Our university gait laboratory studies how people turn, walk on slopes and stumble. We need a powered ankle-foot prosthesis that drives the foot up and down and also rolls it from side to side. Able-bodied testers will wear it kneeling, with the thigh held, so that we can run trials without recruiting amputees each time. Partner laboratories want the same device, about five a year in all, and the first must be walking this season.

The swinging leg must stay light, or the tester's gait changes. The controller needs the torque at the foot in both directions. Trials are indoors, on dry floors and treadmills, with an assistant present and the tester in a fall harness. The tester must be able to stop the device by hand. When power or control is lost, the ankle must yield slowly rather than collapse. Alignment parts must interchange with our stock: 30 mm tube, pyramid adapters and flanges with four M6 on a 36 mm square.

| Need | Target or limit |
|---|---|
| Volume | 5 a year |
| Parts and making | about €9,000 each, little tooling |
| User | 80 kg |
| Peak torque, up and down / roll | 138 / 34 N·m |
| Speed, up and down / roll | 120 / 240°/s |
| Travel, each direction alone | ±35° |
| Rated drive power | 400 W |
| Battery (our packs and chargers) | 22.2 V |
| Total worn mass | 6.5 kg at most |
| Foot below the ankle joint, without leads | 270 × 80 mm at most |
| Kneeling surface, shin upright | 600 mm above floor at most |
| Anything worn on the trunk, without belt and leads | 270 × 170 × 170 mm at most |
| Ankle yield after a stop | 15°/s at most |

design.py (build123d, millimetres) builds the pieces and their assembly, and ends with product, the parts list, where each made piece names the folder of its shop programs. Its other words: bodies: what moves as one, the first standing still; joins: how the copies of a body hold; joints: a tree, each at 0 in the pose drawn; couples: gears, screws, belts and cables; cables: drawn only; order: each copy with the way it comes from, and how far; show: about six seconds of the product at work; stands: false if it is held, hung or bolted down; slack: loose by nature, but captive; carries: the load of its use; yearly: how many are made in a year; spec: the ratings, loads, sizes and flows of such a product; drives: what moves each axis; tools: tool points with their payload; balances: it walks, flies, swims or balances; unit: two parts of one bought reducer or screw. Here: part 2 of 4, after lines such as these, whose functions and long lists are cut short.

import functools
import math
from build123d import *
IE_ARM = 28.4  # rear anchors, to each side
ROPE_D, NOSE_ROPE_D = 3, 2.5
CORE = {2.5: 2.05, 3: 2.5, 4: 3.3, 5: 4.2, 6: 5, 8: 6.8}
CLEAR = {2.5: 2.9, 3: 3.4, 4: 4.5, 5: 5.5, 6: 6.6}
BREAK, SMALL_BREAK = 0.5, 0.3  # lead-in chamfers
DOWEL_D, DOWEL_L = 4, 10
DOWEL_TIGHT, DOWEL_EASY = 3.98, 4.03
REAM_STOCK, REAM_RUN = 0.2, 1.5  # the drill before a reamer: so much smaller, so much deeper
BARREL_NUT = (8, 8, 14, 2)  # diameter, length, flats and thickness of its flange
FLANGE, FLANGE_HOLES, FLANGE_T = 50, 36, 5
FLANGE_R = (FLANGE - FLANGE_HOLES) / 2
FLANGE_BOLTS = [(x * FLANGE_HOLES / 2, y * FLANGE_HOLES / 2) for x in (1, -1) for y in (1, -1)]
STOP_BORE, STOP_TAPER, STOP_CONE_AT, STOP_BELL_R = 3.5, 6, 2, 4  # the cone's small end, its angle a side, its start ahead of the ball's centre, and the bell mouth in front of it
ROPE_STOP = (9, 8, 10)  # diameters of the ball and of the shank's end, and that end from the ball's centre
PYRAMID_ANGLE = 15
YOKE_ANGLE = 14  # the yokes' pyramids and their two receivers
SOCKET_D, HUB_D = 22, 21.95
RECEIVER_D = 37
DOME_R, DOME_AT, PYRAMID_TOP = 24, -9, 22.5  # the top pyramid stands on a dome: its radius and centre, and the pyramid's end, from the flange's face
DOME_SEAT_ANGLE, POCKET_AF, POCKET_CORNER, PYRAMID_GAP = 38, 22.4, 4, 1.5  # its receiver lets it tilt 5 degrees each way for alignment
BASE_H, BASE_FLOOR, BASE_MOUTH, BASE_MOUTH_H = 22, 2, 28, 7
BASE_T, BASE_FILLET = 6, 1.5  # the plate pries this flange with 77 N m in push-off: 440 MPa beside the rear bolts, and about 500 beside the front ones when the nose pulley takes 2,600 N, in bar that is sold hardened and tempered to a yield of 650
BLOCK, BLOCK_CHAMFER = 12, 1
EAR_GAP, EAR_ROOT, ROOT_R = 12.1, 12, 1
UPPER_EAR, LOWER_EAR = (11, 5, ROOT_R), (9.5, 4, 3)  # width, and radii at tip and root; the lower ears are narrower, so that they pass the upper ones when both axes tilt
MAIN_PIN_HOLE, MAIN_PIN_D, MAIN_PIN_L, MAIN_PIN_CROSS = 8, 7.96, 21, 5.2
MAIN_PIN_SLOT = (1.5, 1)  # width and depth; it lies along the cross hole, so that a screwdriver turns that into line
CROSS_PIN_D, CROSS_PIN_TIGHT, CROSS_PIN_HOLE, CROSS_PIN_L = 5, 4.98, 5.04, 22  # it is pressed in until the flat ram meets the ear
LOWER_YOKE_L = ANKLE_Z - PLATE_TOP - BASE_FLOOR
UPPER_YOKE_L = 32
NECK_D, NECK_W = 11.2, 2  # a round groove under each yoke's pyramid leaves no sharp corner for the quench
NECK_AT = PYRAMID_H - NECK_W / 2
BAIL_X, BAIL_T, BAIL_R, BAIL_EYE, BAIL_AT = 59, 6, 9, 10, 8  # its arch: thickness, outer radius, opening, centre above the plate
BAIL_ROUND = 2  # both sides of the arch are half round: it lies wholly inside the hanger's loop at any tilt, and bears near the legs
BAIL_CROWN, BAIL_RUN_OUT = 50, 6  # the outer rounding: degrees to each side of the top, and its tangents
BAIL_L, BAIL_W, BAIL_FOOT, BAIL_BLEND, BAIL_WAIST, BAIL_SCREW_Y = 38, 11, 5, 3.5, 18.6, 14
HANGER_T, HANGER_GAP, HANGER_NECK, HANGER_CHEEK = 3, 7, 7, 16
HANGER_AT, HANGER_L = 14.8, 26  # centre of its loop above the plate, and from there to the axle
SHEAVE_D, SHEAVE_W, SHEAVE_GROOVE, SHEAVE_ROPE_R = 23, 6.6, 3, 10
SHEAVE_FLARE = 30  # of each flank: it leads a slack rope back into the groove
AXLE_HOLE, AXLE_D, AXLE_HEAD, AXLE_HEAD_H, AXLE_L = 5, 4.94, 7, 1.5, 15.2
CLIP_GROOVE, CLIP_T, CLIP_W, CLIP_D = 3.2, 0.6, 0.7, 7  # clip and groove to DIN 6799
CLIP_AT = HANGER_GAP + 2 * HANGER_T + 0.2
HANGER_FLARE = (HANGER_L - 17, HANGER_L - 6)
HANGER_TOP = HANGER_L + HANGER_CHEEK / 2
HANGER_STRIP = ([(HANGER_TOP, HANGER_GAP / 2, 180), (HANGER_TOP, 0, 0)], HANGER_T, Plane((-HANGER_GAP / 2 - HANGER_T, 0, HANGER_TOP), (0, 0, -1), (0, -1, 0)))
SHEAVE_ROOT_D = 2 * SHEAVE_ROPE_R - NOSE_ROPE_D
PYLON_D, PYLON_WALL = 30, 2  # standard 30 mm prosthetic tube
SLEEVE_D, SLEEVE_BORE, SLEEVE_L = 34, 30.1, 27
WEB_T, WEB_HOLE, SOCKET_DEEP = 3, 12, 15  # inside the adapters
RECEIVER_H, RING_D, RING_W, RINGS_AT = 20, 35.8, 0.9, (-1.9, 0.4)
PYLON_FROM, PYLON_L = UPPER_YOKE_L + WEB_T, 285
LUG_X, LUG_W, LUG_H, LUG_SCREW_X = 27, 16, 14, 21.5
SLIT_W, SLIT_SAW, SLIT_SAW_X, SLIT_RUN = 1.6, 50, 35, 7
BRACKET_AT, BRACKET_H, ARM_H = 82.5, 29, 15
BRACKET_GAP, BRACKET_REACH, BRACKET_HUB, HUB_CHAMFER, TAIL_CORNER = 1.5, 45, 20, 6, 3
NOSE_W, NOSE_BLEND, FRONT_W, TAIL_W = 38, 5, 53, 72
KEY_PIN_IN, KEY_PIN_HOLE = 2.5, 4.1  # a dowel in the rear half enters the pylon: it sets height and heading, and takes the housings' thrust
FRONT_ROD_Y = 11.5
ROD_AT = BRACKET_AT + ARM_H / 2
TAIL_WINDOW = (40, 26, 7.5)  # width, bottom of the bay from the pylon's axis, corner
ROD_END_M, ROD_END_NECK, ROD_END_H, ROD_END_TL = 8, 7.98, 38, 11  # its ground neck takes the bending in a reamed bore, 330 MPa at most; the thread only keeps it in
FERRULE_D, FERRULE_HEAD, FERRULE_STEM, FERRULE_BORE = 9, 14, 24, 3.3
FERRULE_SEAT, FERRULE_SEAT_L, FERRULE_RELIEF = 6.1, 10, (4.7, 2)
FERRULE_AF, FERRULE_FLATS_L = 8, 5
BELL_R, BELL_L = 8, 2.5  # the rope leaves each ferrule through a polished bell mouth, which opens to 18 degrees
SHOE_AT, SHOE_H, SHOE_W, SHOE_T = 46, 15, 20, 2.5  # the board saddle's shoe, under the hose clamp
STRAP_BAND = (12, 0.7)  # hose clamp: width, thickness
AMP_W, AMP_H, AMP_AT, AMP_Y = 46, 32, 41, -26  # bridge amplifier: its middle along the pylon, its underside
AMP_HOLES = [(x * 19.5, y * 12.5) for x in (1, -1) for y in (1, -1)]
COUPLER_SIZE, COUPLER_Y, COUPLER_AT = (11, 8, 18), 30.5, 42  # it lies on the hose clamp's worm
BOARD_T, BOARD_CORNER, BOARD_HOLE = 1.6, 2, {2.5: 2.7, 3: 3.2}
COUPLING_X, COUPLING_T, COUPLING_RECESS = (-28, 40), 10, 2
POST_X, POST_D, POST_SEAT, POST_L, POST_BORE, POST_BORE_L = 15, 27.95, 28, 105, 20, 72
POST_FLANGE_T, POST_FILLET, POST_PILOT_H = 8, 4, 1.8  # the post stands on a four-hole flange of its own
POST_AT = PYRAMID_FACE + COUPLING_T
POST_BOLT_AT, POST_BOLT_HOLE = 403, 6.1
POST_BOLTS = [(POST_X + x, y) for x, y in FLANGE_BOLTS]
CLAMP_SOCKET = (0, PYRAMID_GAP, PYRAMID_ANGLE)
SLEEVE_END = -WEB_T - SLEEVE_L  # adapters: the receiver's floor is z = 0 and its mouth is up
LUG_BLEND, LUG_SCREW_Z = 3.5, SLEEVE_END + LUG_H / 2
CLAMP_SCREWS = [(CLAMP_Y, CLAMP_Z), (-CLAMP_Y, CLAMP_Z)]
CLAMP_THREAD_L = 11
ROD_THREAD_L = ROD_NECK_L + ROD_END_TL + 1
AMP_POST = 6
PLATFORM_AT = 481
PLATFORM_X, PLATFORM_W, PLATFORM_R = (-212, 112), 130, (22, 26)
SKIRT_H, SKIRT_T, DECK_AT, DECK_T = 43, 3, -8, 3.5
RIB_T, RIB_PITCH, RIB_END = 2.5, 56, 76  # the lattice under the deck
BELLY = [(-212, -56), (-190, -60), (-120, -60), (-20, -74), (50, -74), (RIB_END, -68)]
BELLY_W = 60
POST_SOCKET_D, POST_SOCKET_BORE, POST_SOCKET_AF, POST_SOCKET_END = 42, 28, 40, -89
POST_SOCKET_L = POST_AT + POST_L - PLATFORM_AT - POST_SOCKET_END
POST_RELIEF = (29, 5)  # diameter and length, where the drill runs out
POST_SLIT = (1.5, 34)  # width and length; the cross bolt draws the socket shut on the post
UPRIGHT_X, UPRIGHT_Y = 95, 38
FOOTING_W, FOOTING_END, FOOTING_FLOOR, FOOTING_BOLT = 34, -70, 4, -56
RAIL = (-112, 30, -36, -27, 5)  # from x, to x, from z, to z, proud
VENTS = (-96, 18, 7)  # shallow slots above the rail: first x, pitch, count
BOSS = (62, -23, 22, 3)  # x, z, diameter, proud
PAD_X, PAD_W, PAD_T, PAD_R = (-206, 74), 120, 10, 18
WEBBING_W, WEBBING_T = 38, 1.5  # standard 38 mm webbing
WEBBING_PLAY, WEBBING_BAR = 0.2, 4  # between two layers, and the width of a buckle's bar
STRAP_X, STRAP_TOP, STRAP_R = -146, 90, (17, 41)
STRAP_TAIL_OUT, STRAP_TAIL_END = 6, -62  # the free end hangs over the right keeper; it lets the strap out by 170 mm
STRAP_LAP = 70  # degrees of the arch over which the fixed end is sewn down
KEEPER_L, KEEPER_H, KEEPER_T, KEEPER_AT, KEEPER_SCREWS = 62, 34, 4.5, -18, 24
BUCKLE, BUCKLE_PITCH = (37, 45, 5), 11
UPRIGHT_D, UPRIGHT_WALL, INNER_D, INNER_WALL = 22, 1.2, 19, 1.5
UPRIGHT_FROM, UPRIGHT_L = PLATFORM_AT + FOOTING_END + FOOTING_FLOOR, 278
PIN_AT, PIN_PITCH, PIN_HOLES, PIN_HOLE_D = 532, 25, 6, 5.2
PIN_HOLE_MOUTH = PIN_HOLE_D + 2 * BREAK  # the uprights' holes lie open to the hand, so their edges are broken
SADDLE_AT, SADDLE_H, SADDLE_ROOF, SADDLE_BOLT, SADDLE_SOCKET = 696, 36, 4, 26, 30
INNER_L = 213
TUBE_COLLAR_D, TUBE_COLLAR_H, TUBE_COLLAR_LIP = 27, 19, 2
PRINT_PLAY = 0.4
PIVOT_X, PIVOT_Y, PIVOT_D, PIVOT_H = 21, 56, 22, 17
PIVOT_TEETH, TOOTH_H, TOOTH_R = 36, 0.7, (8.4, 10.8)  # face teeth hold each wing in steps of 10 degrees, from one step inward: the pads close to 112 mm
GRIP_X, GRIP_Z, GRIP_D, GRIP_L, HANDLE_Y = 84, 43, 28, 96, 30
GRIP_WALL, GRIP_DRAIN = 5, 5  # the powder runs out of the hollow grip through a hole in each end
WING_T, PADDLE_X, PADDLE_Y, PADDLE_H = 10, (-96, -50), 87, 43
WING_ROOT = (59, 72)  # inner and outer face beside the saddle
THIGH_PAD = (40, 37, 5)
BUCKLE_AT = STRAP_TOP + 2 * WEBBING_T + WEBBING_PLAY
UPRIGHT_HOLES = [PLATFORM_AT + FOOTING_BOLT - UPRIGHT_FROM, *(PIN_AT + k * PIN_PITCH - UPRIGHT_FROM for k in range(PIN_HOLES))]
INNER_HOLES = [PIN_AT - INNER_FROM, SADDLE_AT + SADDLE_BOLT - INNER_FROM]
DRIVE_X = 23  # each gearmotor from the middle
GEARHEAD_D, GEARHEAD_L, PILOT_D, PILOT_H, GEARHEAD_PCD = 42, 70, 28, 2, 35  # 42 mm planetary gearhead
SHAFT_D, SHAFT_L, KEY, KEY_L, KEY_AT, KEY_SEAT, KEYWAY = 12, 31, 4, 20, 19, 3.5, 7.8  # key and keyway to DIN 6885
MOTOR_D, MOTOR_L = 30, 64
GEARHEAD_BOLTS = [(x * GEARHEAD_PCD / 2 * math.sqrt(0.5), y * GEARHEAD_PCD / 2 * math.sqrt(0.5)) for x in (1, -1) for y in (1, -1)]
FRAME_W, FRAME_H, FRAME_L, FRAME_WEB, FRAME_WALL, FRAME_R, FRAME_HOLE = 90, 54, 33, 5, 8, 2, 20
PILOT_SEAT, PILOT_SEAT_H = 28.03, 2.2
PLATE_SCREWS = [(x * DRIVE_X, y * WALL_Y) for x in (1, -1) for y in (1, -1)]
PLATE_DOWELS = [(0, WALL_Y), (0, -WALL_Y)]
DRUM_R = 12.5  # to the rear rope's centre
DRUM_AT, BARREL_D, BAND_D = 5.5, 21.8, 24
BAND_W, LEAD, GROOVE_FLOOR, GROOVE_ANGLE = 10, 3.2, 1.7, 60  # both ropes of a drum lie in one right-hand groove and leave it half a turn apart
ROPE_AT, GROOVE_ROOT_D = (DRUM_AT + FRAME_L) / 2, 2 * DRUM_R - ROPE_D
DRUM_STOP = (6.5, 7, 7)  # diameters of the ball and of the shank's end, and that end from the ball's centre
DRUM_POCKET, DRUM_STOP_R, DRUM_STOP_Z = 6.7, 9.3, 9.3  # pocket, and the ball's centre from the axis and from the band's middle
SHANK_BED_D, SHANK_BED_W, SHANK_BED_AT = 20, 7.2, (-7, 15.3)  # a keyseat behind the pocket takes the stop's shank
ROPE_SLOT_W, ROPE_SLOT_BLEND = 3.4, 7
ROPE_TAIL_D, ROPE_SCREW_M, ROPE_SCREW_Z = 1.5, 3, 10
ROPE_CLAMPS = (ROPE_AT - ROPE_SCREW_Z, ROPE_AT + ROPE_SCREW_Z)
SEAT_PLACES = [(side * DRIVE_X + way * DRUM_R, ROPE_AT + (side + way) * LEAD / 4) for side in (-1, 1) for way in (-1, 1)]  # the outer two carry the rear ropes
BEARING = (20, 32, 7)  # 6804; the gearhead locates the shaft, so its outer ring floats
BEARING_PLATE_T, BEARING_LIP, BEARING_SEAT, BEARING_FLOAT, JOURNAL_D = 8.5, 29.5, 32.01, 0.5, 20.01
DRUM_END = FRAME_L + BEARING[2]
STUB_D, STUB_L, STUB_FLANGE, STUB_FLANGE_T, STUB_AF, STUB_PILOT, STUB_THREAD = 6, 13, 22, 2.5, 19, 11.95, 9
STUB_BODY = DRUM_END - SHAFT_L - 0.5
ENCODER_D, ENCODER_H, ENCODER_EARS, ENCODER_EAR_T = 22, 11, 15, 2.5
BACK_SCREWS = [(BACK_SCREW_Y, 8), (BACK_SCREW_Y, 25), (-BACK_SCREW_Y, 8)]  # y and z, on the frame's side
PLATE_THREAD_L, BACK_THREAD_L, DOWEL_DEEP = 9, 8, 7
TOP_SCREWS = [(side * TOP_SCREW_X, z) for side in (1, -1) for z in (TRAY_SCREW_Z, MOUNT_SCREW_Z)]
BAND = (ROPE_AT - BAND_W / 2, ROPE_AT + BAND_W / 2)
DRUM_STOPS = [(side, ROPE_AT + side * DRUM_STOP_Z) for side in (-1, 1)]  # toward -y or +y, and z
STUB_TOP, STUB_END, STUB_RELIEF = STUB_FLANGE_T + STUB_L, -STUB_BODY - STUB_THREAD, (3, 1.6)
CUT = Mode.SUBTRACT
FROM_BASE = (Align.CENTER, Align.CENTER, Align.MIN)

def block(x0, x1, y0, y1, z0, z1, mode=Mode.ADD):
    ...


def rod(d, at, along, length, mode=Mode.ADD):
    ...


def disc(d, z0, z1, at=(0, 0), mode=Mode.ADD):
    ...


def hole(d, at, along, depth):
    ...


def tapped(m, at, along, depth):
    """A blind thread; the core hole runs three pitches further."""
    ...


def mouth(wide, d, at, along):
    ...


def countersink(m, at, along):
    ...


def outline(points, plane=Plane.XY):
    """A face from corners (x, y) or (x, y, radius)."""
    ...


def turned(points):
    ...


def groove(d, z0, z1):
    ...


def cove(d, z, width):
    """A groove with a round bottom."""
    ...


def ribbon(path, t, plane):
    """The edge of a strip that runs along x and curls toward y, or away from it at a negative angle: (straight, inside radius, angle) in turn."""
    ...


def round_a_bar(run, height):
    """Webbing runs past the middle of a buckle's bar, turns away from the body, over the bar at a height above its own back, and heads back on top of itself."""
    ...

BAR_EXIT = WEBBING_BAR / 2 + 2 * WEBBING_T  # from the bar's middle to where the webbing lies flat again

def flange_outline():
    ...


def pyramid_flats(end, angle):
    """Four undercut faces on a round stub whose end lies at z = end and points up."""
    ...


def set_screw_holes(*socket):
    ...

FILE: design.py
def stop_section(ball, shank_end, length):
    """The corners of a stop's wall: the lip, the neck behind the ball, the shank's end outside and inside, and the cone's small end."""
    slope, skin = math.tan(math.radians(STOP_TAPER)), Edge.make_circle(ball / 2)
    throat, wide = (STOP_BORE / 2, STOP_CONE_AT), (STOP_BORE / 2 + (STOP_CONE_AT + length) * slope, -length)
    end = (shank_end / 2, -length)
    bell = Edge.make_circle(STOP_BELL_R, Plane((throat[0] + STOP_BELL_R, throat[1], 0)), 90, 180)
    flank = Edge.make_line(end, (end[0] - length * slope, 0))
    lip, neck = (tuple(skin.find_intersection_points(line)[0])[:2] for line in (bell, flank))
    return lip, neck, end, wide, throat


def potted_stop(ball, shank_end, length):
    """From the ball's centre; the rope leaves upward, and the shank hangs down."""
    lip, neck, end, wide, throat = stop_section(ball, shank_end, length)
    with BuildPart() as stop:
        with BuildSketch(Plane.XZ):
            with BuildLine():
                RadiusArc(lip, neck, ball / 2)
                Polyline(neck, end, wide, throat)
                RadiusArc(throat, lip, STOP_BELL_R)
            make_face()
        revolve(axis=Axis.Z)
    return stop.part


def make_rope_stop():
    return potted_stop(*ROPE_STOP)


def make_drum_stop():
    return potted_stop(*DRUM_STOP)


def base_collar():
    """From the top down to where its fillet begins."""
    r = RECEIVER_D / 2
    return [(r - 1, BASE_H), (r, BASE_H - 1), (r, BASE_T + BASE_FILLET)]


def base_bore():
    wide, socket, step = BASE_MOUTH / 2, SOCKET_D / 2, BASE_H - BASE_MOUTH_H
    return [(wide + BREAK, BASE_H), (wide, BASE_H - BREAK), (wide, step), (socket + BREAK, step), (socket, step - BREAK), (socket, BASE_FLOOR)]


def make_joint_base():
    with BuildPart() as base:
        extrude(outline(flange_outline()), BASE_T)
        turned([*base_collar()[:2], (RECEIVER_D / 2, BASE_T, BASE_FILLET), (FLANGE / 2 - 1, BASE_T), (FLANGE / 2 - 1, 0), (0, 0), (0, BASE_H)])
        revolve(outline([*base_bore(), (0, BASE_FLOOR), (0, BASE_H)], Plane.XZ), Axis.Z, mode=CUT)
        for at in FLANGE_BOLTS:
            disc(CLEAR[6], 0, BASE_T, at, CUT)
        set_screw_holes(BASE_FLOOR)
    return base.part


def yoke_blank(length, tip=0):
    r = HUB_D / 2
    return [(r - BREAK, length), (r, length - BREAK), (r, tip)]


def yoke(length, pin, ear_w, ear_r, root_r):
    """The pin's axis is y; the hub and its pyramid point up."""
    tip = -ear_w / 2
    with BuildPart() as part:
        turned([(0, length), *yoke_blank(length, tip), (0, tip)])
        fork = [(-EAR_GAP / 2, EAR_ROOT, ROOT_R), (-EAR_GAP / 2, tip - 1), (EAR_GAP / 2, tip - 1), (EAR_GAP / 2, EAR_ROOT, ROOT_R)]
        extrude(outline(fork, Plane.YZ), HUB_D, both=True, mode=CUT)
        ear = [(-ear_w / 2, EAR_ROOT, root_r), (-ear_w / 2, tip, ear_r), (ear_w / 2, tip, ear_r), (ear_w / 2, EAR_ROOT, root_r)]
        extrude(outline([*ear, (HUB_D, EAR_ROOT), (HUB_D, tip - 1), (-HUB_D, tip - 1), (-HUB_D, EAR_ROOT)], Plane.XZ), HUB_D, both=True, mode=CUT)
        hole(pin, (0, -HUB_D, 0), (0, 1, 0), 2 * HUB_D)
        for side in (1, -1):
            mouth(pin + 2 * SMALL_BREAK, pin, (0, side * HUB_D / 2, 0), (0, -side, 0))
        pyramid_flats(length, YOKE_ANGLE)
        cove(NECK_D, length - NECK_AT, NECK_W)
    return part.part


def make_upper_yoke():
    return yoke(UPPER_YOKE_L, MAIN_PIN_HOLE, *UPPER_EAR)


def make_lower_yoke():
    return yoke(LOWER_YOKE_L, CROSS_PIN_HOLE, *LOWER_EAR)


def centre_block_outline():
    with BuildSketch() as square:
        Rectangle(BLOCK, BLOCK)
        chamfer(square.vertices(), BLOCK_CHAMFER)
    return square.sketch


def make_centre_block():
    half = BLOCK / 2
    with BuildPart() as centre:
        extrude(centre_block_outline(), half, both=True)
        chamfer(centre.edges().filter_by(Plane.XY), SMALL_BREAK)
        disc(MAIN_PIN_HOLE, -BLOCK, BLOCK, mode=CUT)
        hole(CROSS_PIN_TIGHT, (-BLOCK, 0, 0), (1, 0, 0), 2 * BLOCK)
        for side in (1, -1):
            mouth(MAIN_PIN_HOLE + 2 * SMALL_BREAK, MAIN_PIN_HOLE, (0, 0, side * half), (0, 0, -side))
        mouth(CROSS_PIN_D + 2 * SMALL_BREAK, CROSS_PIN_TIGHT, (half, 0, 0), (-1, 0, 0))
    return centre.part


def make_main_pin():
    width, depth = MAIN_PIN_SLOT
    with BuildPart() as pin:
        Cylinder(MAIN_PIN_D / 2, MAIN_PIN_L)
        chamfer(pin.edges().filter_by(GeomType.CIRCLE), BREAK)
        hole(MAIN_PIN_CROSS, (-BLOCK, 0, 0), (1, 0, 0), 2 * BLOCK)
        mouth(MAIN_PIN_CROSS + 2 * BREAK, MAIN_PIN_CROSS, (MAIN_PIN_D / 2, 0, 0), (-1, 0, 0))
        block(-BLOCK, BLOCK, -width / 2, width / 2, -MAIN_PIN_L / 2, depth - MAIN_PIN_L / 2, CUT)
    return pin.part


def bail_outline():
    """An arch on two feet, seen along the foot."""
    end, eye = BAIL_L / 2, BAIL_EYE / 2
    blend_z = BAIL_FOOT + BAIL_BLEND
    blend_y = math.sqrt((BAIL_R + BAIL_BLEND) ** 2 - (blend_z - BAIL_AT) ** 2)
    share = BAIL_R / (BAIL_R + BAIL_BLEND)
    root = (blend_y * share, BAIL_AT + (blend_z - BAIL_AT) * share)
    with BuildSketch(Plane.YZ) as arch:
        with BuildLine():
            for side in (1, -1):
                Polyline((side * eye, BAIL_AT), (side * eye, 0), (side * end, 0), (side * end, BAIL_FOOT - 1), (side * (end - 1), BAIL_FOOT), (side * blend_y, BAIL_FOOT))
                RadiusArc((side * blend_y, BAIL_FOOT), (side * root[0], root[1]), side * BAIL_BLEND)
            ThreePointArc(root, (0, BAIL_AT + BAIL_R), (-root[0], root[1]))
            ThreePointArc((eye, BAIL_AT), (0, BAIL_AT + eye), (-eye, BAIL_AT))
        make_face()
    return arch.sketch


def bail_crown():
    """The ends and the corner of two tangents to the arch's top, as y and z."""
    a = math.radians(BAIL_CROWN)
    y, z = BAIL_R * math.sin(a) + BAIL_RUN_OUT * math.cos(a), BAIL_AT + BAIL_R * math.cos(a) - BAIL_RUN_OUT * math.sin(a)
    return (-y, z), (0, BAIL_AT + BAIL_R / math.cos(a)), (y, z)


def make_bail():
    eye, half = BAIL_EYE / 2, BAIL_T / 2
    with BuildPart() as bail:
        extrude(bail_outline(), BAIL_W / 2, both=True)
        for side in (1, -1):
            block(side * half, side * BAIL_W, -BAIL_WAIST / 2, BAIL_WAIST / 2, 0, 2 * BAIL_AT + BAIL_R, CUT)
            disc(5, 0, BAIL_AT, (0, side * BAIL_SCREW_Y), CUT)
        with BuildSketch(Plane.XZ) as edges:
            with Locations((0, BAIL_AT)):
                Rectangle(BAIL_T, eye + BAIL_ROUND, align=(Align.CENTER, Align.MIN))
            with Locations((0, BAIL_AT + eye)):
                RectangleRounded(BAIL_T, 3 * BAIL_ROUND, BAIL_ROUND, align=(Align.CENTER, Align.MIN), mode=CUT)
        revolve(edges.sketch, Axis((0, 0, BAIL_AT), (1, 0, 0)), mode=CUT)
        with BuildLine(Plane.YZ) as crown:
            FilletPolyline(bail_crown(), radius=BAIL_R)
        start, corner = (Vector(0, *p) for p in bail_crown()[:2])
        with BuildSketch(Plane(start, x_dir=(1, 0, 0), z_dir=start - corner)) as corners:
            Rectangle(BAIL_T, 2 * BAIL_ROUND)
            RectangleRounded(BAIL_T, 3 * BAIL_ROUND, BAIL_ROUND, align=(Align.CENTER, Align.MAX), mode=CUT)
        sweep(corners.sketch, crown.wire(), mode=CUT)
    return bail.part


def make_hanger():
    """A strap that loops through the bail, from the centre of its loop."""
    neck, cheek = HANGER_NECK / 2, HANGER_CHEEK / 2
    with BuildPart() as hanger:
        extrude(ribbon(*HANGER_STRIP), cheek, both=True)
        half = [(neck, -HANGER_GAP), (neck, HANGER_FLARE[0], 6), (cheek, HANGER_FLARE[1], 6), (cheek, HANGER_TOP, cheek - 0.5)]
        extrude(outline([*half, *((-p[0], *p[1:]) for p in half[::-1])], Plane.YZ), HANGER_GAP, both=True, mode=Mode.INTERSECT)
        hole(AXLE_HOLE, (-HANGER_GAP, 0, HANGER_L), (1, 0, 0), 2 * HANGER_GAP)
    return hanger.part


def make_sheave():
    r, flare = SHEAVE_GROOVE / 2, math.radians(SHEAVE_FLARE)
    apex = SHEAVE_ROOT_D / 2 + r - r / math.sin(flare)
    half = (SHEAVE_D - apex) * math.tan(flare)
    with BuildPart() as sheave:
        Cylinder(SHEAVE_D / 2, SHEAVE_W)
        chamfer(sheave.edges().filter_by(GeomType.CIRCLE), SMALL_BREAK)
        revolve(outline([(SHEAVE_D, -half), (SHEAVE_D, half), (apex, 0, r)], Plane.XZ), Axis.Z, mode=CUT)
        Cylinder(AXLE_HOLE / 2, SHEAVE_W, mode=CUT)
    return sheave.part


def axle_profile():
    r, head = AXLE_D / 2, AXLE_HEAD / 2
    return [(r - SMALL_BREAK, AXLE_L), (r, AXLE_L - SMALL_BREAK), (r, 0), (head, 0), (head, -AXLE_HEAD_H)]


def make_sheave_axle():
    with BuildPart() as axle:
        turned([(0, AXLE_L), *axle_profile(), (0, -AXLE_HEAD_H)])
        groove(CLIP_GROOVE, CLIP_AT, CLIP_AT + CLIP_W)
    return axle.part


# ================================================================ shin
def receiver_outside():
    r, low = RECEIVER_D / 2, SOCKET_DEEP - RECEIVER_H
    return [(r - 2, SOCKET_DEEP), (r, SOCKET_DEEP - 2), (r, low + 1.5), (SLEEVE_D / 2, low)]


def receiver_socket():
    r = SOCKET_D / 2
    return [(r + BREAK, SOCKET_DEEP), (r, SOCKET_DEEP - BREAK), (r, 0), (WEB_HOLE / 2, 0)]


def dome_seat():
    """A cone that the pyramid's dome bears on."""
    slope, r = math.radians(DOME_SEAT_ANGLE), SOCKET_D / 2
    apex = PYRAMID_GAP + PYRAMID_TOP - DOME_AT - DOME_R / math.cos(slope)
    return [((SOCKET_DEEP - apex) / math.tan(slope), SOCKET_DEEP), (r, apex + r * math.tan(slope)), *receiver_socket()[2:]]


def pocket_outline():
    return rounded_rectangle(POCKET_AF, POCKET_AF, POCKET_CORNER)


def sleeve_bore():
    r = SLEEVE_BORE / 2
    return [(r + BREAK, SLEEVE_END), (r, SLEEVE_END + BREAK), (r, -WEB_T), (WEB_HOLE / 2, -WEB_T)]


def adapter(bore, *socket):
    turned([*receiver_outside(), (SLEEVE_D / 2, SLEEVE_END), *sleeve_bore(), *bore[::-1]])
    for z in RINGS_AT:
        groove(RING_D, z, z + RING_W)
    set_screw_holes(*socket)


def make_pylon_receiver():
    with BuildPart() as receiver:
        adapter(receiver_socket(), 0)
    return receiver.part


def lug_outline():
    """The lug with its blends into the sleeve."""
    r, y = SLEEVE_D / 2 + LUG_BLEND, LUG_W / 2 + LUG_BLEND
    x = math.sqrt(r * r - y * y)
    foot = (x * SLEEVE_D / 2 / r, y * SLEEVE_D / 2 / r)
    with BuildSketch(Plane.XY.offset(SLEEVE_END)) as lug:
        with BuildLine():
            FilletPolyline((x, LUG_W / 2), (LUG_X, LUG_W / 2), (LUG_X, -LUG_W / 2), (x, -LUG_W / 2), radius=1.5)
            RadiusArc((x, LUG_W / 2), foot, LUG_BLEND)
            RadiusArc((foot[0], -foot[1]), (x, -LUG_W / 2), LUG_BLEND)
            Polyline(foot, (SLEEVE_D / 2 - 1, 0), (foot[0], -foot[1]))
        make_face()
        Circle(SLEEVE_D / 2 - 1, mode=CUT)
    return lug.sketch


def make_tube_clamp():
    with BuildPart() as clamp:
        adapter(dome_seat(), *CLAMP_SOCKET)
        extrude(outline(pocket_outline()), SOCKET_DEEP, mode=CUT)
        extrude(lug_outline(), LUG_H, dir=(0, 0, 1))
        with BuildSketch(Plane.XZ):
            with Locations((SLIT_SAW_X, SLEEVE_END + SLIT_RUN - SLIT_SAW / 2)):
                SlotCenterToCenter(SLIT_SAW, SLIT_SAW, rotation=90)
        extrude(amount=SLIT_W / 2, both=True, mode=CUT)
        hole(CLEAR[5], (LUG_SCREW_X, 0, LUG_SCREW_Z), (0, 1, 0), LUG_W)
        hole(5, (LUG_SCREW_X, 0, LUG_SCREW_Z), (0, -1, 0), LUG_W)
    return clamp.part


def make_pylon():
    with BuildPart() as pylon:
        disc(PYLON_D, 0, PYLON_L)
        disc(PYLON_D - 2 * PYLON_WALL, 0, PYLON_L, mode=CUT)
        hole(KEY_PIN_HOLE, (0, 0, ROD_AT - PYLON_FROM), (-1, 0, 0), PYLON_D)
    return pylon.part


def front_bracket_outline():
    half = [(BRACKET_GAP / 2, FRONT_W / 2), (BRACKET_HUB - HUB_CHAMFER, FRONT_W / 2), (BRACKET_HUB, FRONT_W / 2 - HUB_CHAMFER)]
    return [*half, *((x, -y) for x, y in half[::-1])]


def make_front_bracket():
    with BuildPart() as bracket:
        extrude(outline(front_bracket_outline()), BRACKET_H, dir=(0, 0, 1))
        nose = [(BRACKET_REACH, 0), (BRACKET_REACH, ARM_H), (BRACKET_HUB, ARM_H, NOSE_BLEND), (BRACKET_HUB, BRACKET_H), (BRACKET_GAP, BRACKET_H), (BRACKET_GAP, 0)]
        extrude(outline(nose, Plane.XZ), NOSE_W / 2, both=True)
        disc(PYLON_D, 0, BRACKET_H, mode=CUT)
        for y, z in CLAMP_SCREWS:
            tapped(6, (BRACKET_GAP / 2, y, z), (1, 0, 0), CLAMP_THREAD_L)
        for side in (1, -1):
            at = (BRACKET_REACH, side * FRONT_ROD_Y, ARM_H / 2)
            tapped(ROD_END_M, at, (-1, 0, 0), ROD_THREAD_L)
            mouth(ROD_END_M + 2 * SMALL_BREAK, ROD_END_M, at, (-1, 0, 0))
    return bracket.part


def rear_bracket_outline():
    bay, floor, corner = TAIL_WINDOW
    half = [(-BRACKET_GAP / 2, TAIL_W / 2, TAIL_CORNER), (-BRACKET_REACH, TAIL_W / 2, 1), (-BRACKET_REACH, bay / 2, 1), (-floor, bay / 2, corner)]
    return [*half, *((p[0], -p[1], *p[2:]) for p in half[::-1])]


def make_rear_bracket():
    with BuildPart() as bracket:
        extrude(outline(rear_bracket_outline()), BRACKET_H, dir=(0, 0, 1))
        block(-BRACKET_REACH, -BRACKET_HUB, -TAIL_W, TAIL_W, ARM_H, BRACKET_H, CUT)
        disc(PYLON_D, 0, BRACKET_H, mode=CUT)
        for y, z in CLAMP_SCREWS:
            hole(CLEAR[6], (0, y, z), (-1, 0, 0), BRACKET_HUB)
        for side in (1, -1):
            at = (-BRACKET_REACH, side * IE_ARM, ARM_H / 2)
            hole(ROD_END_M, at, (1, 0, 0), ROD_THREAD_L)
            hole(CORE[ROD_END_M], at, (1, 0, 0), BRACKET_REACH)
            mouth(ROD_END_M + 2 * SMALL_BREAK, ROD_END_M, at, (1, 0, 0))
        hole(DOWEL_TIGHT, (0, 0, ARM_H / 2), (-1, 0, 0), BRACKET_REACH)
    return bracket.part


def ferrule_stem():
    r = FERRULE_D / 2
    return [(2.3, -FERRULE_STEM), (3, 0.7 - FERRULE_STEM), (3, 0), (r - BREAK, 0), (r, BREAK), (r, FERRULE_HEAD - BREAK)]


def bell_mouth():
    """The mouth at the stem's end, the place where it runs into the bore, and the centre of its arc."""
    bore, inside = FERRULE_BORE / 2, BELL_L - FERRULE_STEM
    return (bore + BELL_R - math.sqrt(BELL_R ** 2 - BELL_L ** 2), -FERRULE_STEM), (bore, inside), (bore + BELL_R, inside)


def make_ferrule():
    """Seat for a 6 mm Bowden housing on a hollow M6 stem; its shoulder is z = 0."""
    neck, relief = FERRULE_RELIEF
    lip, throat, _ = bell_mouth()
    with BuildPart() as ferrule:
        turned([(0, -FERRULE_STEM), *ferrule_stem(), (FERRULE_D / 2 - BREAK, FERRULE_HEAD), (0, FERRULE_HEAD)])
        groove(neck, -relief, 0)
        for side in (1, -1):
            block(-FERRULE_D, FERRULE_D, side * FERRULE_AF / 2, side * FERRULE_D, 0, FERRULE_FLATS_L, CUT)
        with BuildSketch(Plane.XZ):
            with BuildLine():
                Polyline(lip, (0, -FERRULE_STEM), (0, FERRULE_HEAD), (FERRULE_BORE / 2, FERRULE_HEAD), throat)
                RadiusArc(lip, throat, BELL_R)
            make_face()
        revolve(axis=Axis.Z, mode=CUT)
        disc(FERRULE_SEAT, FERRULE_HEAD - FERRULE_SEAT_L, FERRULE_HEAD, mode=CUT)
    return ferrule.part

def make_board_saddle():
    """A shoe on the lower adapter, with a plate and four posts for the bridge amplifier."""
    face, low = AMP_Y + 2, AMP_AT - SHOE_AT
    with BuildPart() as saddle:
        disc(SLEEVE_D, 0, SHOE_H, (0, -SHOE_T))
        block(-SHOE_W / 2, SHOE_W / 2, -SLEEVE_D, 0, 0, SHOE_H, Mode.INTERSECT)
        block(-SHOE_W / 2, SHOE_W / 2, face, -10, -6, 2)
        extrude(outline([(x, low + z, r) for x, z, r in rounded_rectangle(AMP_W, AMP_H, 3)], Plane.XZ.offset(-face)), 2.5, dir=(0, 1, 0))
        for x, z in AMP_HOLES:
            rod(6.5, (x, AMP_Y, low + z), (0, 1, 0), AMP_POST)
            hole(3.5, (x, AMP_Y, low + z), (0, 1, 0), AMP_POST)
        disc(SLEEVE_D, -6, SHOE_H, mode=CUT)
    return saddle.part


def make_hose_clamp():
    """Drawn round the adapter and the shoe; its worm is on the left."""
    width, t = STRAP_BAND
    r = SLEEVE_D / 2
    with BuildPart() as clamp:
        with BuildSketch():
            with Locations((0, -SHOE_T / 2)):
                SlotCenterToCenter(SHOE_T, SLEEVE_D + 2 * t, rotation=90)
        extrude(amount=width)
        block(-7, 7, r - 2, r + 5, 0, width)
        rod(9, (-7, r + 5, width / 2), (1, 0, 0), 14)
        rod(7, (-7, r + 5, width / 2), (-1, 0, 0), 6)
        block(-13, -11.5, r + 4.4, r + 5.6, 0, width, CUT)
        with Locations((0, 0, width / 2)), PolarLocations(r, 8, 2, 64):
            Box(3, 0.9, 6, mode=CUT)
        with BuildSketch():
            with Locations((0, -SHOE_T / 2)):
                SlotCenterToCenter(SHOE_T, SLEEVE_D, rotation=90)
        extrude(amount=width, mode=CUT)
    return clamp.part


def make_lead_coupler():
    """The plug pair at which the ankle's lead comes apart."""
    with BuildPart() as coupler:
        case(*COUPLER_SIZE, 1.5)
        chamfer(coupler.edges().group_by(Axis.Z)[-1], 1)
        block(-6, 6, 3.5, 4, 8.7, 9.3, CUT)
    return coupler.part


def circuit_board(ends, width, holes, d):
    with BuildPart() as board:
        with BuildSketch():
            with Locations((sum(ends) / 2, 0)):
                RectangleRounded(ends[1] - ends[0], width, BOARD_CORNER)
            with Locations(*holes):
                Circle(d / 2, mode=CUT)
        extrude(amount=BOARD_T)
    return board.part


def make_bridge_board():
    return circuit_board((-AMP_W / 2, AMP_W / 2), AMP_H, AMP_HOLES, BOARD_HOLE[2.5])


def dome_ends():
    """Where the dome meets the pyramid's stub and the flange."""
    r = HUB_D / 2
    return (r, DOME_AT + math.sqrt(DOME_R ** 2 - r ** 2)), (math.sqrt(DOME_R ** 2 - (FLANGE_T - DOME_AT) ** 2), FLANGE_T)


def make_pyramid():
    top, foot = dome_ends()
    with BuildPart() as pyramid:
        with BuildSketch(Plane.XZ):
            with BuildLine():
                Polyline(foot, (0, FLANGE_T), (0, PYRAMID_TOP), *yoke_blank(PYRAMID_TOP)[:2], top)
                RadiusArc(top, foot, DOME_R)
            make_face()
        revolve(axis=Axis.Z)
        pyramid_flats(PYRAMID_TOP, PYRAMID_ANGLE)
        extrude(outline(flange_outline()), FLANGE_T)
        for at in FLANGE_BOLTS:
            disc(CLEAR[6], 0, FLANGE_T, at, CUT)
    return pyramid.part


def coupling_outline():
    x0, x1 = COUPLING_X
    return [(x1, -FLANGE / 2, FLANGE_R), (x1, FLANGE / 2, FLANGE_R), (x0, FLANGE / 2, FLANGE_R), (x0, -FLANGE / 2, FLANGE_R)]


def make_coupling_plate():
    with BuildPart() as plate:
        extrude(outline(coupling_outline()), COUPLING_T)
        disc(POST_SEAT, COUPLING_T - COUPLING_RECESS, COUPLING_T, (POST_X, 0), CUT)
        mouth(POST_SEAT + 2 * SMALL_BREAK, POST_SEAT, (POST_X, 0, COUPLING_T), (0, 0, -1))
        for at in (*FLANGE_BOLTS, *POST_BOLTS):
            disc(6, 0, COUPLING_T, at, CUT)
    return plate.part


def post_pilot():
    r = POST_D / 2
    return [(r - SMALL_BREAK, -POST_PILOT_H), (r, SMALL_BREAK - POST_PILOT_H), (r, 0)]


def make_post():
    """From its flange's underside."""
    r = POST_D / 2
    with BuildPart() as post:
        turned([(0, -POST_PILOT_H), *post_pilot(), (FLANGE / 2 - 1, 0), (FLANGE / 2 - 1, POST_FLANGE_T), (r, POST_FLANGE_T, POST_FILLET), (r, POST_L - BREAK), (r - BREAK, POST_L), (0, POST_L)])
        extrude(outline(flange_outline()), POST_FLANGE_T)
        disc(POST_BORE, POST_L - POST_BORE_L, POST_L, mode=CUT)
        for at in FLANGE_BOLTS:
            disc(CLEAR[6], 0, POST_FLANGE_T, at, CUT)
        hole(POST_BOLT_HOLE, (0, -POST_D, POST_BOLT_AT - POST_AT), (0, 1, 0), 2 * POST_D)
    return post.part


# ================================================================ knee adapter
def platform_outline(inset=0):
    (x0, x1), w, (rear, front) = PLATFORM_X, PLATFORM_W / 2 - inset, PLATFORM_R
    return [(x1 - inset, -w, front - inset), (x1 - inset, w, front - inset), (x0 + inset, w, rear - inset), (x0 + inset, -w, rear - inset)]


def platform_ribs():
    """A lattice under the deck, deepest at the post."""
    w, under = PLATFORM_W / 2, DECK_AT - DECK_T
    with BuildPart() as ribs:
        with BuildSketch(Plane.XY.offset(under)):
            with Locations(*[(POST_X + k * RIB_PITCH, 0) for k in range(-5, 2)]):
                for angle in (45, -45):
                    Rectangle(2 * PLATFORM_W, RIB_T, rotation=angle)
            with GridLocations(0, RIB_PITCH / 2, 1, 3):
                Rectangle(-3 * PLATFORM_X[0], RIB_T)
            with Locations((RIB_END - RIB_T / 2, 0)):
                Rectangle(RIB_T, PLATFORM_W)
            add(outline(platform_outline(1)), mode=Mode.INTERSECT)
        extrude(amount=POST_SOCKET_END)
        extrude(outline([*BELLY, (RIB_END, 0), (BELLY[0][0], 0)], Plane.XZ), w, both=True, mode=Mode.INTERSECT)
        half = [(BELLY_W / 2, -75), (w, 1 - SKIRT_H), (w, 0)]
        extrude(outline([*half, *((-y, z) for y, z in half[::-1])], Plane.YZ), -PLATFORM_X[0], both=True, mode=Mode.INTERSECT)
    return ribs.part


def make_knee_platform():
    w, under = PLATFORM_W / 2, DECK_AT - DECK_T
    post_top, post_bolt = POST_SOCKET_END + POST_SOCKET_L, POST_BOLT_AT - PLATFORM_AT
    with BuildPart() as platform:
        extrude(outline(platform_outline()), -SKIRT_H)
        fillet(platform.edges().group_by(Axis.Z)[-1], 1.5)
        extrude(outline(platform_outline(SKIRT_T), Plane.XY.offset(under)), -SKIRT_H, mode=CUT)
        x0, w0 = PLATFORM_X[0] + SKIRT_T, w - SKIRT_T
        tray = [(RIB_END, -w0, 4), (RIB_END, w0, 4), (x0, w0, PLATFORM_R[0] - SKIRT_T), (x0, -w0, PLATFORM_R[0] - SKIRT_T)]
        extrude(outline(tray), DECK_AT, mode=CUT)
        add(platform_ribs())
        disc(POST_SOCKET_D, under, POST_SOCKET_END, (POST_X, 0))
        for side in (1, -1):
            y = side * UPRIGHT_Y
            half = FOOTING_W / 2
            footing = [(UPRIGHT_X + a * (half - 0.5), y + b * half, 9) for a, b in ((1, -1), (1, 1), (-1, 1), (-1, -1))]
            extrude(outline(footing, Plane.XY.offset(under)), FOOTING_END - under)
            block(RIB_END - RIB_T, UPRIGHT_X, y - 2 * RIB_T, y + 2 * RIB_T, under, FOOTING_BOLT - 6)
            disc(UPRIGHT_D + PRINT_PLAY, 0, FOOTING_END + FOOTING_FLOOR, (UPRIGHT_X, y), CUT)
            with Locations((UPRIGHT_X, y, -1)):
                Cone(UPRIGHT_D / 2, UPRIGHT_D / 2 + 1, 1, align=FROM_BASE, mode=CUT)
            hole(CLEAR[5], (UPRIGHT_X, y - half, FOOTING_BOLT), (0, 1, 0), FOOTING_W)
            rail_x0, rail_x1, low, high, proud = RAIL
            rail = [(rail_x0, side * (w - 1)), (rail_x0, side * w), (rail_x0 + 8, side * (w + proud), 4), (rail_x1 - 8, side * (w + proud), 4), (rail_x1, side * w), (rail_x1, side * (w - 1))]
            extrude(outline(rail, Plane.XY.offset(low)), high - low, dir=(0, 0, 1))
            for k in range(VENTS[2]):
                block(VENTS[0] + k * VENTS[1], VENTS[0] + k * VENTS[1] + 4, side * (w - 1.2), side * w, -21, -7, CUT)
            x, z, d, proud = BOSS
            rod(d, (x, side * (w - 1), z), (0, side, 0), proud + 1)
            hole(d / 2, (x, side * (w + proud), z), (0, -side, 0), proud)
            for x in (STRAP_X - KEEPER_SCREWS / 2, STRAP_X + KEEPER_SCREWS / 2):
                rod(8, (x, side * (w - 1), KEEPER_AT), (0, -side, 0), 11)
                hole(2.4, (x, side * w, KEEPER_AT), (0, -side, 0), 10.5)
            hole(20, (POST_X, side * POST_SOCKET_AF / 2, post_bolt), (0, side, 0), w)
        disc(POST_SOCKET_BORE, post_top, POST_SOCKET_END, (POST_X, 0), CUT)
        disc(POST_RELIEF[0], post_top, post_top - POST_RELIEF[1], (POST_X, 0), CUT)
        disc(POST_BORE - 2, post_top, under, (POST_X, 0), CUT)
        with Locations((POST_X, 0, POST_SOCKET_END)):
            Cone(POST_SOCKET_BORE / 2 + 1, POST_SOCKET_BORE / 2, 1, align=FROM_BASE, mode=CUT)
        hole(POST_BOLT_HOLE, (POST_X, -w, post_bolt), (0, 1, 0), PLATFORM_W)
        slit, slit_l = POST_SLIT
        with BuildSketch(Plane.YZ.offset(POST_X)):
            with Locations((0, POST_SOCKET_END)):
                SlotOverall(2 * slit_l, slit, rotation=90)
        extrude(amount=POST_SOCKET_D / 2 + 4, both=True, mode=CUT)
        for side in (1, -1):
            block(POST_X + side * (POST_SOCKET_D / 2), POST_X + side * (POST_SOCKET_D / 2 + 4), -RIB_T, RIB_T, POST_SOCKET_END, POST_SOCKET_END + slit_l, CUT)
    return platform.part


def pad_outline():
    (x0, x1), w = PAD_X, PAD_W / 2
    return [(x1, -w, 6), (x1, w, 6), (x0, w, PAD_R), (x0, -w, PAD_R)]


def make_knee_pad():
    with BuildPart() as pad:
        extrude(outline(pad_outline()), PAD_T)
    return pad.part


def strap_path():
    """From the tail's tip up to the buckle's middle bar, back under the tail and round the platform, and over the buckle's end bar to the sewn lap."""
    low, high = STRAP_R
    flat, outer = PLATFORM_W / 2 - high, high + WEBBING_T + WEBBING_PLAY
    side, top = STRAP_TOP - BELLY[1][1] - low - high, BUCKLE_AT + BUCKLE[2] - STRAP_TOP - WEBBING_T
    middle_bar, end_bar = flat - BUCKLE_PITCH / 2, flat - 1.5 * BUCKLE_PITCH
    (back, *turn_up), (rise, *over), (fall, *turn_out) = round_a_bar(middle_bar, top)
    tail = [(STRAP_TOP - high - STRAP_TAIL_END, outer, -90), (STRAP_TAIL_OUT + middle_bar - BAR_EXIT, WEBBING_T, 90), (fall, WEBBING_BAR / 2, -180), (rise, WEBBING_T, -90)]
    loop = [(back, high, 90), (side, low, 90), (PLATFORM_W - 2 * low, low, 90), (side, high, 90)]
    return [*tail, *loop, *round_a_bar(end_bar, top), (end_bar - BAR_EXIT, outer, -STRAP_LAP), (5, 0, 0)]


CALF_STRIP = (strap_path(), WEBBING_T, Plane((0, -PLATFORM_W / 2 - WEBBING_T - WEBBING_PLAY - STRAP_TAIL_OUT, STRAP_TAIL_END), (0, 0, 1), (1, 0, 0)))


def make_calf_strap():
    """In the platform's coordinates, from the strap's middle."""
    reach = PLATFORM_W / 2 + WEBBING_T
    with BuildPart() as strap:
        extrude(ribbon(*CALF_STRIP), WEBBING_W / 2, both=True)
        for side in (1, -1):
            hole(CLEAR[3], (side * KEEPER_SCREWS / 2, -reach, KEEPER_AT), (0, 1, 0), 2 * reach)
    return strap.part


def make_strap_keeper():
    """Pinches the strap against the platform's side."""
    with BuildPart() as keeper:
        with BuildSketch():
            RectangleRounded(KEEPER_L, KEEPER_H, 7)
        extrude(amount=KEEPER_T)
        chamfer(keeper.edges().group_by(Axis.Z)[-1], 1.5)
        disc(14, KEEPER_T, KEEPER_T + 1.5)
        for side in (1, -1):
            disc(CLEAR[3], 0, KEEPER_T, (side * KEEPER_SCREWS / 2, 0), CUT)
            disc(6.4, KEEPER_T - 2, KEEPER_T, (side * KEEPER_SCREWS / 2, 0), CUT)
    return keeper.part


def drilled_tube(d, wall, length, holes):
    with BuildPart() as tube:
        disc(d, 0, length)
        disc(d - 2 * wall, 0, length, mode=CUT)
        for z in holes:
            hole(PIN_HOLE_D, (0, -d, z), (0, 1, 0), 2 * d)
    return tube.part


def make_upright():
    with BuildPart() as upright:
        add(drilled_tube(UPRIGHT_D, UPRIGHT_WALL, UPRIGHT_L, UPRIGHT_HOLES))
        for z in UPRIGHT_HOLES:
            for side in (1, -1):
                mouth(PIN_HOLE_MOUTH, PIN_HOLE_D, (0, side * UPRIGHT_D / 2, z), (0, -side, 0))
    return upright.part


def make_inner_tube():
    return drilled_tube(INNER_D, INNER_WALL, INNER_L, INNER_HOLES)


def make_tube_collar():
    """Sits on the upright's end, which is z = 0, and guides the inner tube."""
    r, seat, guide, low = TUBE_COLLAR_D / 2, (UPRIGHT_D + PRINT_PLAY) / 2, (INNER_D + PRINT_PLAY) / 2, TUBE_COLLAR_LIP - TUBE_COLLAR_H
    with BuildPart() as collar:
        turned([(guide, 0), (seat, 0), (seat, low + BREAK), (seat + BREAK, low), (r, low, 0.8), (r, TUBE_COLLAR_LIP, 1.5), (guide, TUBE_COLLAR_LIP)])
    return collar.part


def pivot_teeth(y, play=0.0, mode=Mode.ADD):
    inner, outer = TOOTH_R
    side = TOOTH_H * math.sqrt(2)
    with Locations((PIVOT_X, y, PIVOT_H)), PolarLocations((inner + outer) / 2, PIVOT_TEETH):
        Box(outer - inner + 2 * play, side, side, rotation=(45, 0, 0), mode=mode)


def make_thigh_saddle():
    """Joins the inner tubes and carries the wings and the handle; from the middle between the tubes' mouths."""
    r, roof = SADDLE_SOCKET / 2, SADDLE_H - SADDLE_ROOF
    with BuildPart() as saddle:
        w = UPRIGHT_Y + r
        extrude(outline([(r + 6, -w, 8), (r + 6, w, 8), (-r, w, 8), (-r, -w, 8)]), SADDLE_H)
        for side in (1, -1):
            disc(PIVOT_D, PIVOT_H, SADDLE_H, (PIVOT_X, side * PIVOT_Y))
        block(-r, r + 2, r - UPRIGHT_Y, UPRIGHT_Y - r, 0, roof, CUT)
        rod(GRIP_D, (GRIP_X, -GRIP_L / 2, GRIP_Z), (0, 1, 0), GRIP_L)
        fillet(saddle.edges().filter_by(GeomType.CIRCLE).filter_by(lambda e: e.center().X > GRIP_X - GRIP_D), 7)
        arm = [(r + 5, 12), (r + 30, 24, 20), (GRIP_X, GRIP_Z - 10), (GRIP_X, GRIP_Z + 4), (r + 30, SADDLE_H + 3, 20), (r + 5, SADDLE_H)]
        for side in (1, -1):
            extrude(outline(arm, Plane.XZ.offset(side * HANDLE_Y)), 5, both=True)
            y = side * UPRIGHT_Y
            disc(PIVOT_D + 1, 0, PIVOT_H, (PIVOT_X, side * PIVOT_Y), CUT)
            disc(INNER_D + PRINT_PLAY, 0, roof, (0, y), CUT)
            with Locations((0, y, 0)):
                Cone(INNER_D / 2 + 1, INNER_D / 2, 1, align=FROM_BASE, mode=CUT)
            hole(CLEAR[5], (0, y - r, SADDLE_BOLT), (0, 1, 0), SADDLE_SOCKET)
            disc(CLEAR[6], 0, SADDLE_H, (PIVOT_X, side * PIVOT_Y), CUT)
            pivot_teeth(side * PIVOT_Y, PRINT_PLAY / 2, CUT)
        hole(GRIP_D - 2 * GRIP_WALL, (GRIP_X, GRIP_WALL - GRIP_L / 2, GRIP_Z), (0, 1, 0), GRIP_L - 2 * GRIP_WALL)
        hole(GRIP_DRAIN, (GRIP_X, -GRIP_L / 2, GRIP_Z), (0, 1, 0), GRIP_L)
    return saddle.part


def thigh_wing(side):
    """In the saddle's coordinates."""
    x0, x1 = PADDLE_X
    inner = [(PIVOT_X, WING_ROOT[0]), (-14, WING_ROOT[0], 30), (x1 + 4, PADDLE_Y - WING_T, 12), (x0, PADDLE_Y - WING_T)]
    outer = [(x0, PADDLE_Y), (x1 + 6, PADDLE_Y, 20), (-11, WING_ROOT[1], 24), (PIVOT_X - 7, WING_ROOT[1], 12), (PIVOT_X, PIVOT_Y + PIVOT_D / 2 - 0.5)]
    with BuildPart() as wing:
        extrude(outline([*inner, *outer]), PADDLE_H, dir=(0, 0, 1))
        view = [(PIVOT_X, 0), (PIVOT_X, PIVOT_H), (x1 + 10, PIVOT_H + 2, 8), (x1, PADDLE_H, 14), (x0, PADDLE_H, 9), (x0, 0, 9)]
        extrude(outline(view, Plane.XZ), 2 * PADDLE_Y, both=True, mode=Mode.INTERSECT)
        block(PIVOT_X - PIVOT_D, PIVOT_X, 0, PADDLE_Y, PIVOT_H, PADDLE_H, CUT)
        disc(PIVOT_D, 0, PIVOT_H, (PIVOT_X, PIVOT_Y))
        pivot_teeth(PIVOT_Y)
        disc(CLEAR[6], 0, PIVOT_H, (PIVOT_X, PIVOT_Y), CUT)
        barrel, length, flats, flange = BARREL_NUT
        disc(barrel + PRINT_PLAY, 0, flange + length + PRINT_PLAY, (PIVOT_X, PIVOT_Y), CUT)
        with BuildSketch():
            with Locations((PIVOT_X, PIVOT_Y)):
                RegularPolygon((flats + PRINT_PLAY) / 2, 6, major_radius=False)
        extrude(amount=flange, mode=CUT)
        for z in (13, 21, 29):
            block(x0 + 9, x1 - 10, PADDLE_Y - 1, PADDLE_Y, z, z + 2.5, CUT)
        if side < 0:
            mirror(about=Plane.XZ, mode=Mode.REPLACE)
    return wing.part


def make_left_wing():
    return thigh_wing(1)


def make_right_wing():
    return thigh_wing(-1)


def rounded_rectangle(length, width, r):
    return [(x * length / 2, y * width / 2, r) for x, y in ((1, -1), (1, 1), (-1, 1), (-1, -1))]


def thigh_pad_outline():
    return rounded_rectangle(*THIGH_PAD[:2], 10)


def make_thigh_pad():
    with BuildPart() as pad:
        extrude(outline(thigh_pad_outline()), THIGH_PAD[2])
    return pad.part


# ================================================================ drive
def frame_outline():
    return rounded_rectangle(FRAME_W, FRAME_H, FRAME_R)


def make_drive_frame():
    inside = FRAME_H / 2 - FRAME_WALL
    with BuildPart() as channel:
        extrude(outline(frame_outline()), FRAME_L)
        block(-FRAME_W, FRAME_W, -inside, inside, FRAME_WEB, FRAME_L, CUT)
        for x in (DRIVE_X, -DRIVE_X):
            disc(FRAME_HOLE, 0, FRAME_WEB, (x, 0), CUT)
            disc(PILOT_SEAT, 0, PILOT_SEAT_H, (x, 0), CUT)
            for u, v in GEARHEAD_BOLTS:
                disc(CLEAR[4], 0, FRAME_WEB, (x + u, v), CUT)
                countersink(4, (x + u, v, FRAME_WEB), (0, 0, -1))
        for at in PLATE_SCREWS:
            tapped(4, (*at, FRAME_L), (0, 0, -1), PLATE_THREAD_L)
        for at in PLATE_DOWELS:
            hole(DOWEL_TIGHT, (*at, FRAME_L), (0, 0, -1), DOWEL_DEEP)
            hole(DOWEL_D - REAM_STOCK, (*at, FRAME_L), (0, 0, -1), DOWEL_DEEP + REAM_RUN)
        for x, z in SEAT_PLACES:
            hole(6, (x, -FRAME_H / 2, z), (0, 1, 0), FRAME_WALL)
        for y, z in BACK_SCREWS:
            tapped(4, (FRAME_W / 2, y, z), (-1, 0, 0), BACK_THREAD_L)
        for x, z in TOP_SCREWS:
            hole(4, (x, FRAME_H / 2, z), (0, -1, 0), FRAME_WALL)
    return channel.part


def make_bearing_plate():
    with BuildPart() as plate:
        extrude(outline(frame_outline()), BEARING_PLATE_T)
        for x in (DRIVE_X, -DRIVE_X):
            disc(BEARING_LIP, 0, BEARING_PLATE_T, (x, 0), CUT)
            disc(BEARING_SEAT, 0, BEARING[2] + BEARING_FLOAT, (x, 0), CUT)
            with Locations((x, 0, 0)):
                Cone(BEARING_SEAT / 2 + BREAK, BEARING_SEAT / 2, BREAK, align=FROM_BASE, mode=CUT)
        for d, places in ((CLEAR[4], PLATE_SCREWS), (DOWEL_EASY, PLATE_DOWELS)):
            for at in places:
                disc(d, 0, BEARING_PLATE_T, at, CUT)
    return plate.part


def drum_outside():
    """From the journal's end up to the grooved band."""
    journal, barrel = JOURNAL_D / 2, BARREL_D / 2
    return [(journal - BREAK, DRUM_END), (journal, DRUM_END - BREAK), (journal, FRAME_L), (barrel, FRAME_L), (barrel, BAND[1]), (BAND_D / 2, BAND[1])]


def groove_turn():
    """One turn of the rope's groove, which passes +x at ROPE_AT."""
    root, depth = GROOVE_ROOT_D / 2, (BAND_D - GROOVE_ROOT_D) / 2 + 0.1
    floor, top = GROOVE_FLOOR / 2, GROOVE_FLOOR / 2 + depth * math.tan(math.radians(GROOVE_ANGLE / 2))
    with BuildPart() as turn:
        section = outline([(root, ROPE_AT - floor), (root + depth, ROPE_AT - top), (root + depth, ROPE_AT + top), (root, ROPE_AT + floor)], Plane.XZ)
        with BuildLine() as way:
            Helix(LEAD, LEAD, DRUM_R, (0, 0, ROPE_AT))
        sweep(section, way.line, is_frenet=True)
    return turn.part


def rope_slot():
    """The floor of a slot on the +y side, from its middle: the end of its straight, the end of its blend just over the barrel, and that blend's centre."""
    floor, top = DRUM_STOP_R - ROPE_D / 2, BARREL_D / 2 + 0.1
    reach, drop = top - ROPE_SLOT_BLEND, floor - ROPE_SLOT_BLEND
    centre = Vector(math.sqrt(reach ** 2 - drop ** 2), drop)
    return Vector(centre.X, floor), centre * (top / reach), centre


def rope_slot_outline():
    straight, blend, _ = rope_slot()
    with BuildSketch() as slot:
        with BuildLine():
            Line((0, straight.Y), straight)
            RadiusArc(straight, blend, ROPE_SLOT_BLEND)
            Polyline(blend, (DRUM_R, blend.Y), (DRUM_R, DRUM_R), (0, DRUM_R))
            mirror(about=Plane.YZ)
        make_face()
    return slot.sketch


def make_drum():
    bore, barrel, turn = SHAFT_D / 2, BARREL_D / 2, groove_turn()
    with BuildPart() as drum:
        turned([*drum_outside(), (BAND_D / 2, BAND[0]), (barrel, BAND[0]), (barrel, DRUM_AT), (bore + BREAK, DRUM_AT), (bore, DRUM_AT + BREAK), (bore, DRUM_END)])
        for k in range(-3, 3):
            with Locations((0, 0, k * LEAD)):
                add(turn, mode=CUT)
        block(0, KEYWAY, -KEY / 2, KEY / 2, DRUM_AT, DRUM_END, CUT)
        for z in ROPE_CLAMPS:
            hole(ROPE_SCREW_M, (0, 0, z), (-1, 0, 0), DRUM_R)
        for side, z in DRUM_STOPS:
            extrude(Plane((0, 0, z), x_dir=(side, 0, 0)) * rope_slot_outline(), ROPE_SLOT_W / 2, both=True, mode=CUT)
            hole(DRUM_POCKET, (0, 0, z), (0, side, 0), DRUM_R)
            disc(SHANK_BED_D, z - SHANK_BED_W / 2, z + SHANK_BED_W / 2, (SHANK_BED_AT[0], side * SHANK_BED_AT[1]), CUT)
    return drum.part


def stub_shaft():
    r = STUB_D / 2
    return [(r - BREAK, STUB_TOP), (r, STUB_TOP - BREAK), (r, STUB_FLANGE_T), (STUB_FLANGE / 2, STUB_FLANGE_T)]


def stub_screw():
    pilot = STUB_PILOT / 2
    return [(2 - BREAK, STUB_END), (2, STUB_END + BREAK), (2, -STUB_BODY), (pilot - BREAK, -STUB_BODY), (pilot, BREAK - STUB_BODY), (pilot, 0), (STUB_FLANGE / 2, 0)]


def make_encoder_stub():
    """Screws into the gearhead's shaft, holds the drum and its bearing on and turns the encoder; the drum's end is z = 0."""
    neck, relief = STUB_RELIEF
    with BuildPart() as stub:
        turned([(0, STUB_TOP), *stub_shaft(), *stub_screw()[::-1], (0, STUB_END)])
        groove(neck, -STUB_BODY - relief, -STUB_BODY)
        block(-STUB_FLANGE, STUB_FLANGE, -STUB_AF / 2, STUB_AF / 2, STUB_END, STUB_TOP, Mode.INTERSECT)
    return stub.part


def make_gearhead():
    with BuildPart() as gearhead:
        turned([(8, PILOT_H), (PILOT_D / 2 - 0.3, PILOT_H), (PILOT_D / 2, PILOT_H - 0.3), (PILOT_D / 2, 0), (GEARHEAD_D / 2, 0, 0.5), (GEARHEAD_D / 2, -GEARHEAD_L, 1), (4, -GEARHEAD_L),
                (4, 6 - GEARHEAD_L), (17, 6 - GEARHEAD_L), (17, -18), (8, -18)])
        for z in (-12, 7 - GEARHEAD_L):
            groove(GEARHEAD_D - 0.8, z - 0.6, z)
        for at in GEARHEAD_BOLTS:
            disc(4, 0, -10, at, CUT)
    return gearhead.part


def make_gearhead_shaft():
    with BuildPart() as shaft:
        r = SHAFT_D / 2
        turned([(0, SHAFT_L), (r - BREAK, SHAFT_L), (r, SHAFT_L - BREAK), (r, DRUM_AT), (7.95, DRUM_AT), (7.95, -18.1), (16.5, -18.1), (16.5, -34), (0, -34)])
        with BuildSketch(Plane.YZ.offset(KEY_SEAT)):
            with Locations((0, KEY_AT)):
                SlotOverall(KEY_L, KEY, rotation=90)
        extrude(amount=KEY, mode=CUT)
        disc(4, SHAFT_L - 10.5, SHAFT_L, mode=CUT)
    return shaft.part


def make_key():
    with BuildPart() as key:
        with BuildSketch():
            SlotOverall(KEY_L, KEY)
        extrude(amount=KEY)
    return key.part


def make_motor():
    """Its front face is z = 0."""
    with BuildPart() as motor:
        r = MOTOR_D / 2
        turned([(2.55, 0), (r, 0), (r, -MOTOR_L, 1), (0, -MOTOR_L), (0, 2 - MOTOR_L), (2.55, 2 - MOTOR_L), (2.55, 9 - MOTOR_L), (7.4, 9 - MOTOR_L), (7.4, -7), (2.55, -7)])
    return motor.part


def make_motor_rotor():
    """With the gearhead's input stages."""
    with BuildPart() as rotor:
        turned([(0, 35.5), (16.5, 35.5), (16.5, 6.5), (2.5, 6.5), (2.5, -7.1), (7, -7.1), (7, 9.1 - MOTOR_L), (2.5, 9.1 - MOTOR_L), (2.5, 3 - MOTOR_L), (0, 3 - MOTOR_L)])
    return rotor.part


def make_encoder():
    with BuildPart() as encoder:
        disc(ENCODER_D, 0, ENCODER_H)
        fillet(encoder.edges().group_by(Axis.Z)[-1], 1.5)
        with BuildSketch():
            SlotCenterToCenter(2 * ENCODER_EARS, 7, rotation=90)
            with GridLocations(0, 2 * ENCODER_EARS, 1, 2):
                Circle(CLEAR[3] / 2, mode=CUT)
        extrude(amount=ENCODER_EAR_T)
        disc(18, 2, ENCODER_H - 2, mode=CUT)
        disc(7, 0, 2, mode=CUT)
        disc(7, ENCODER_H - 2, ENCODER_H, mode=CUT)
    return encoder.part
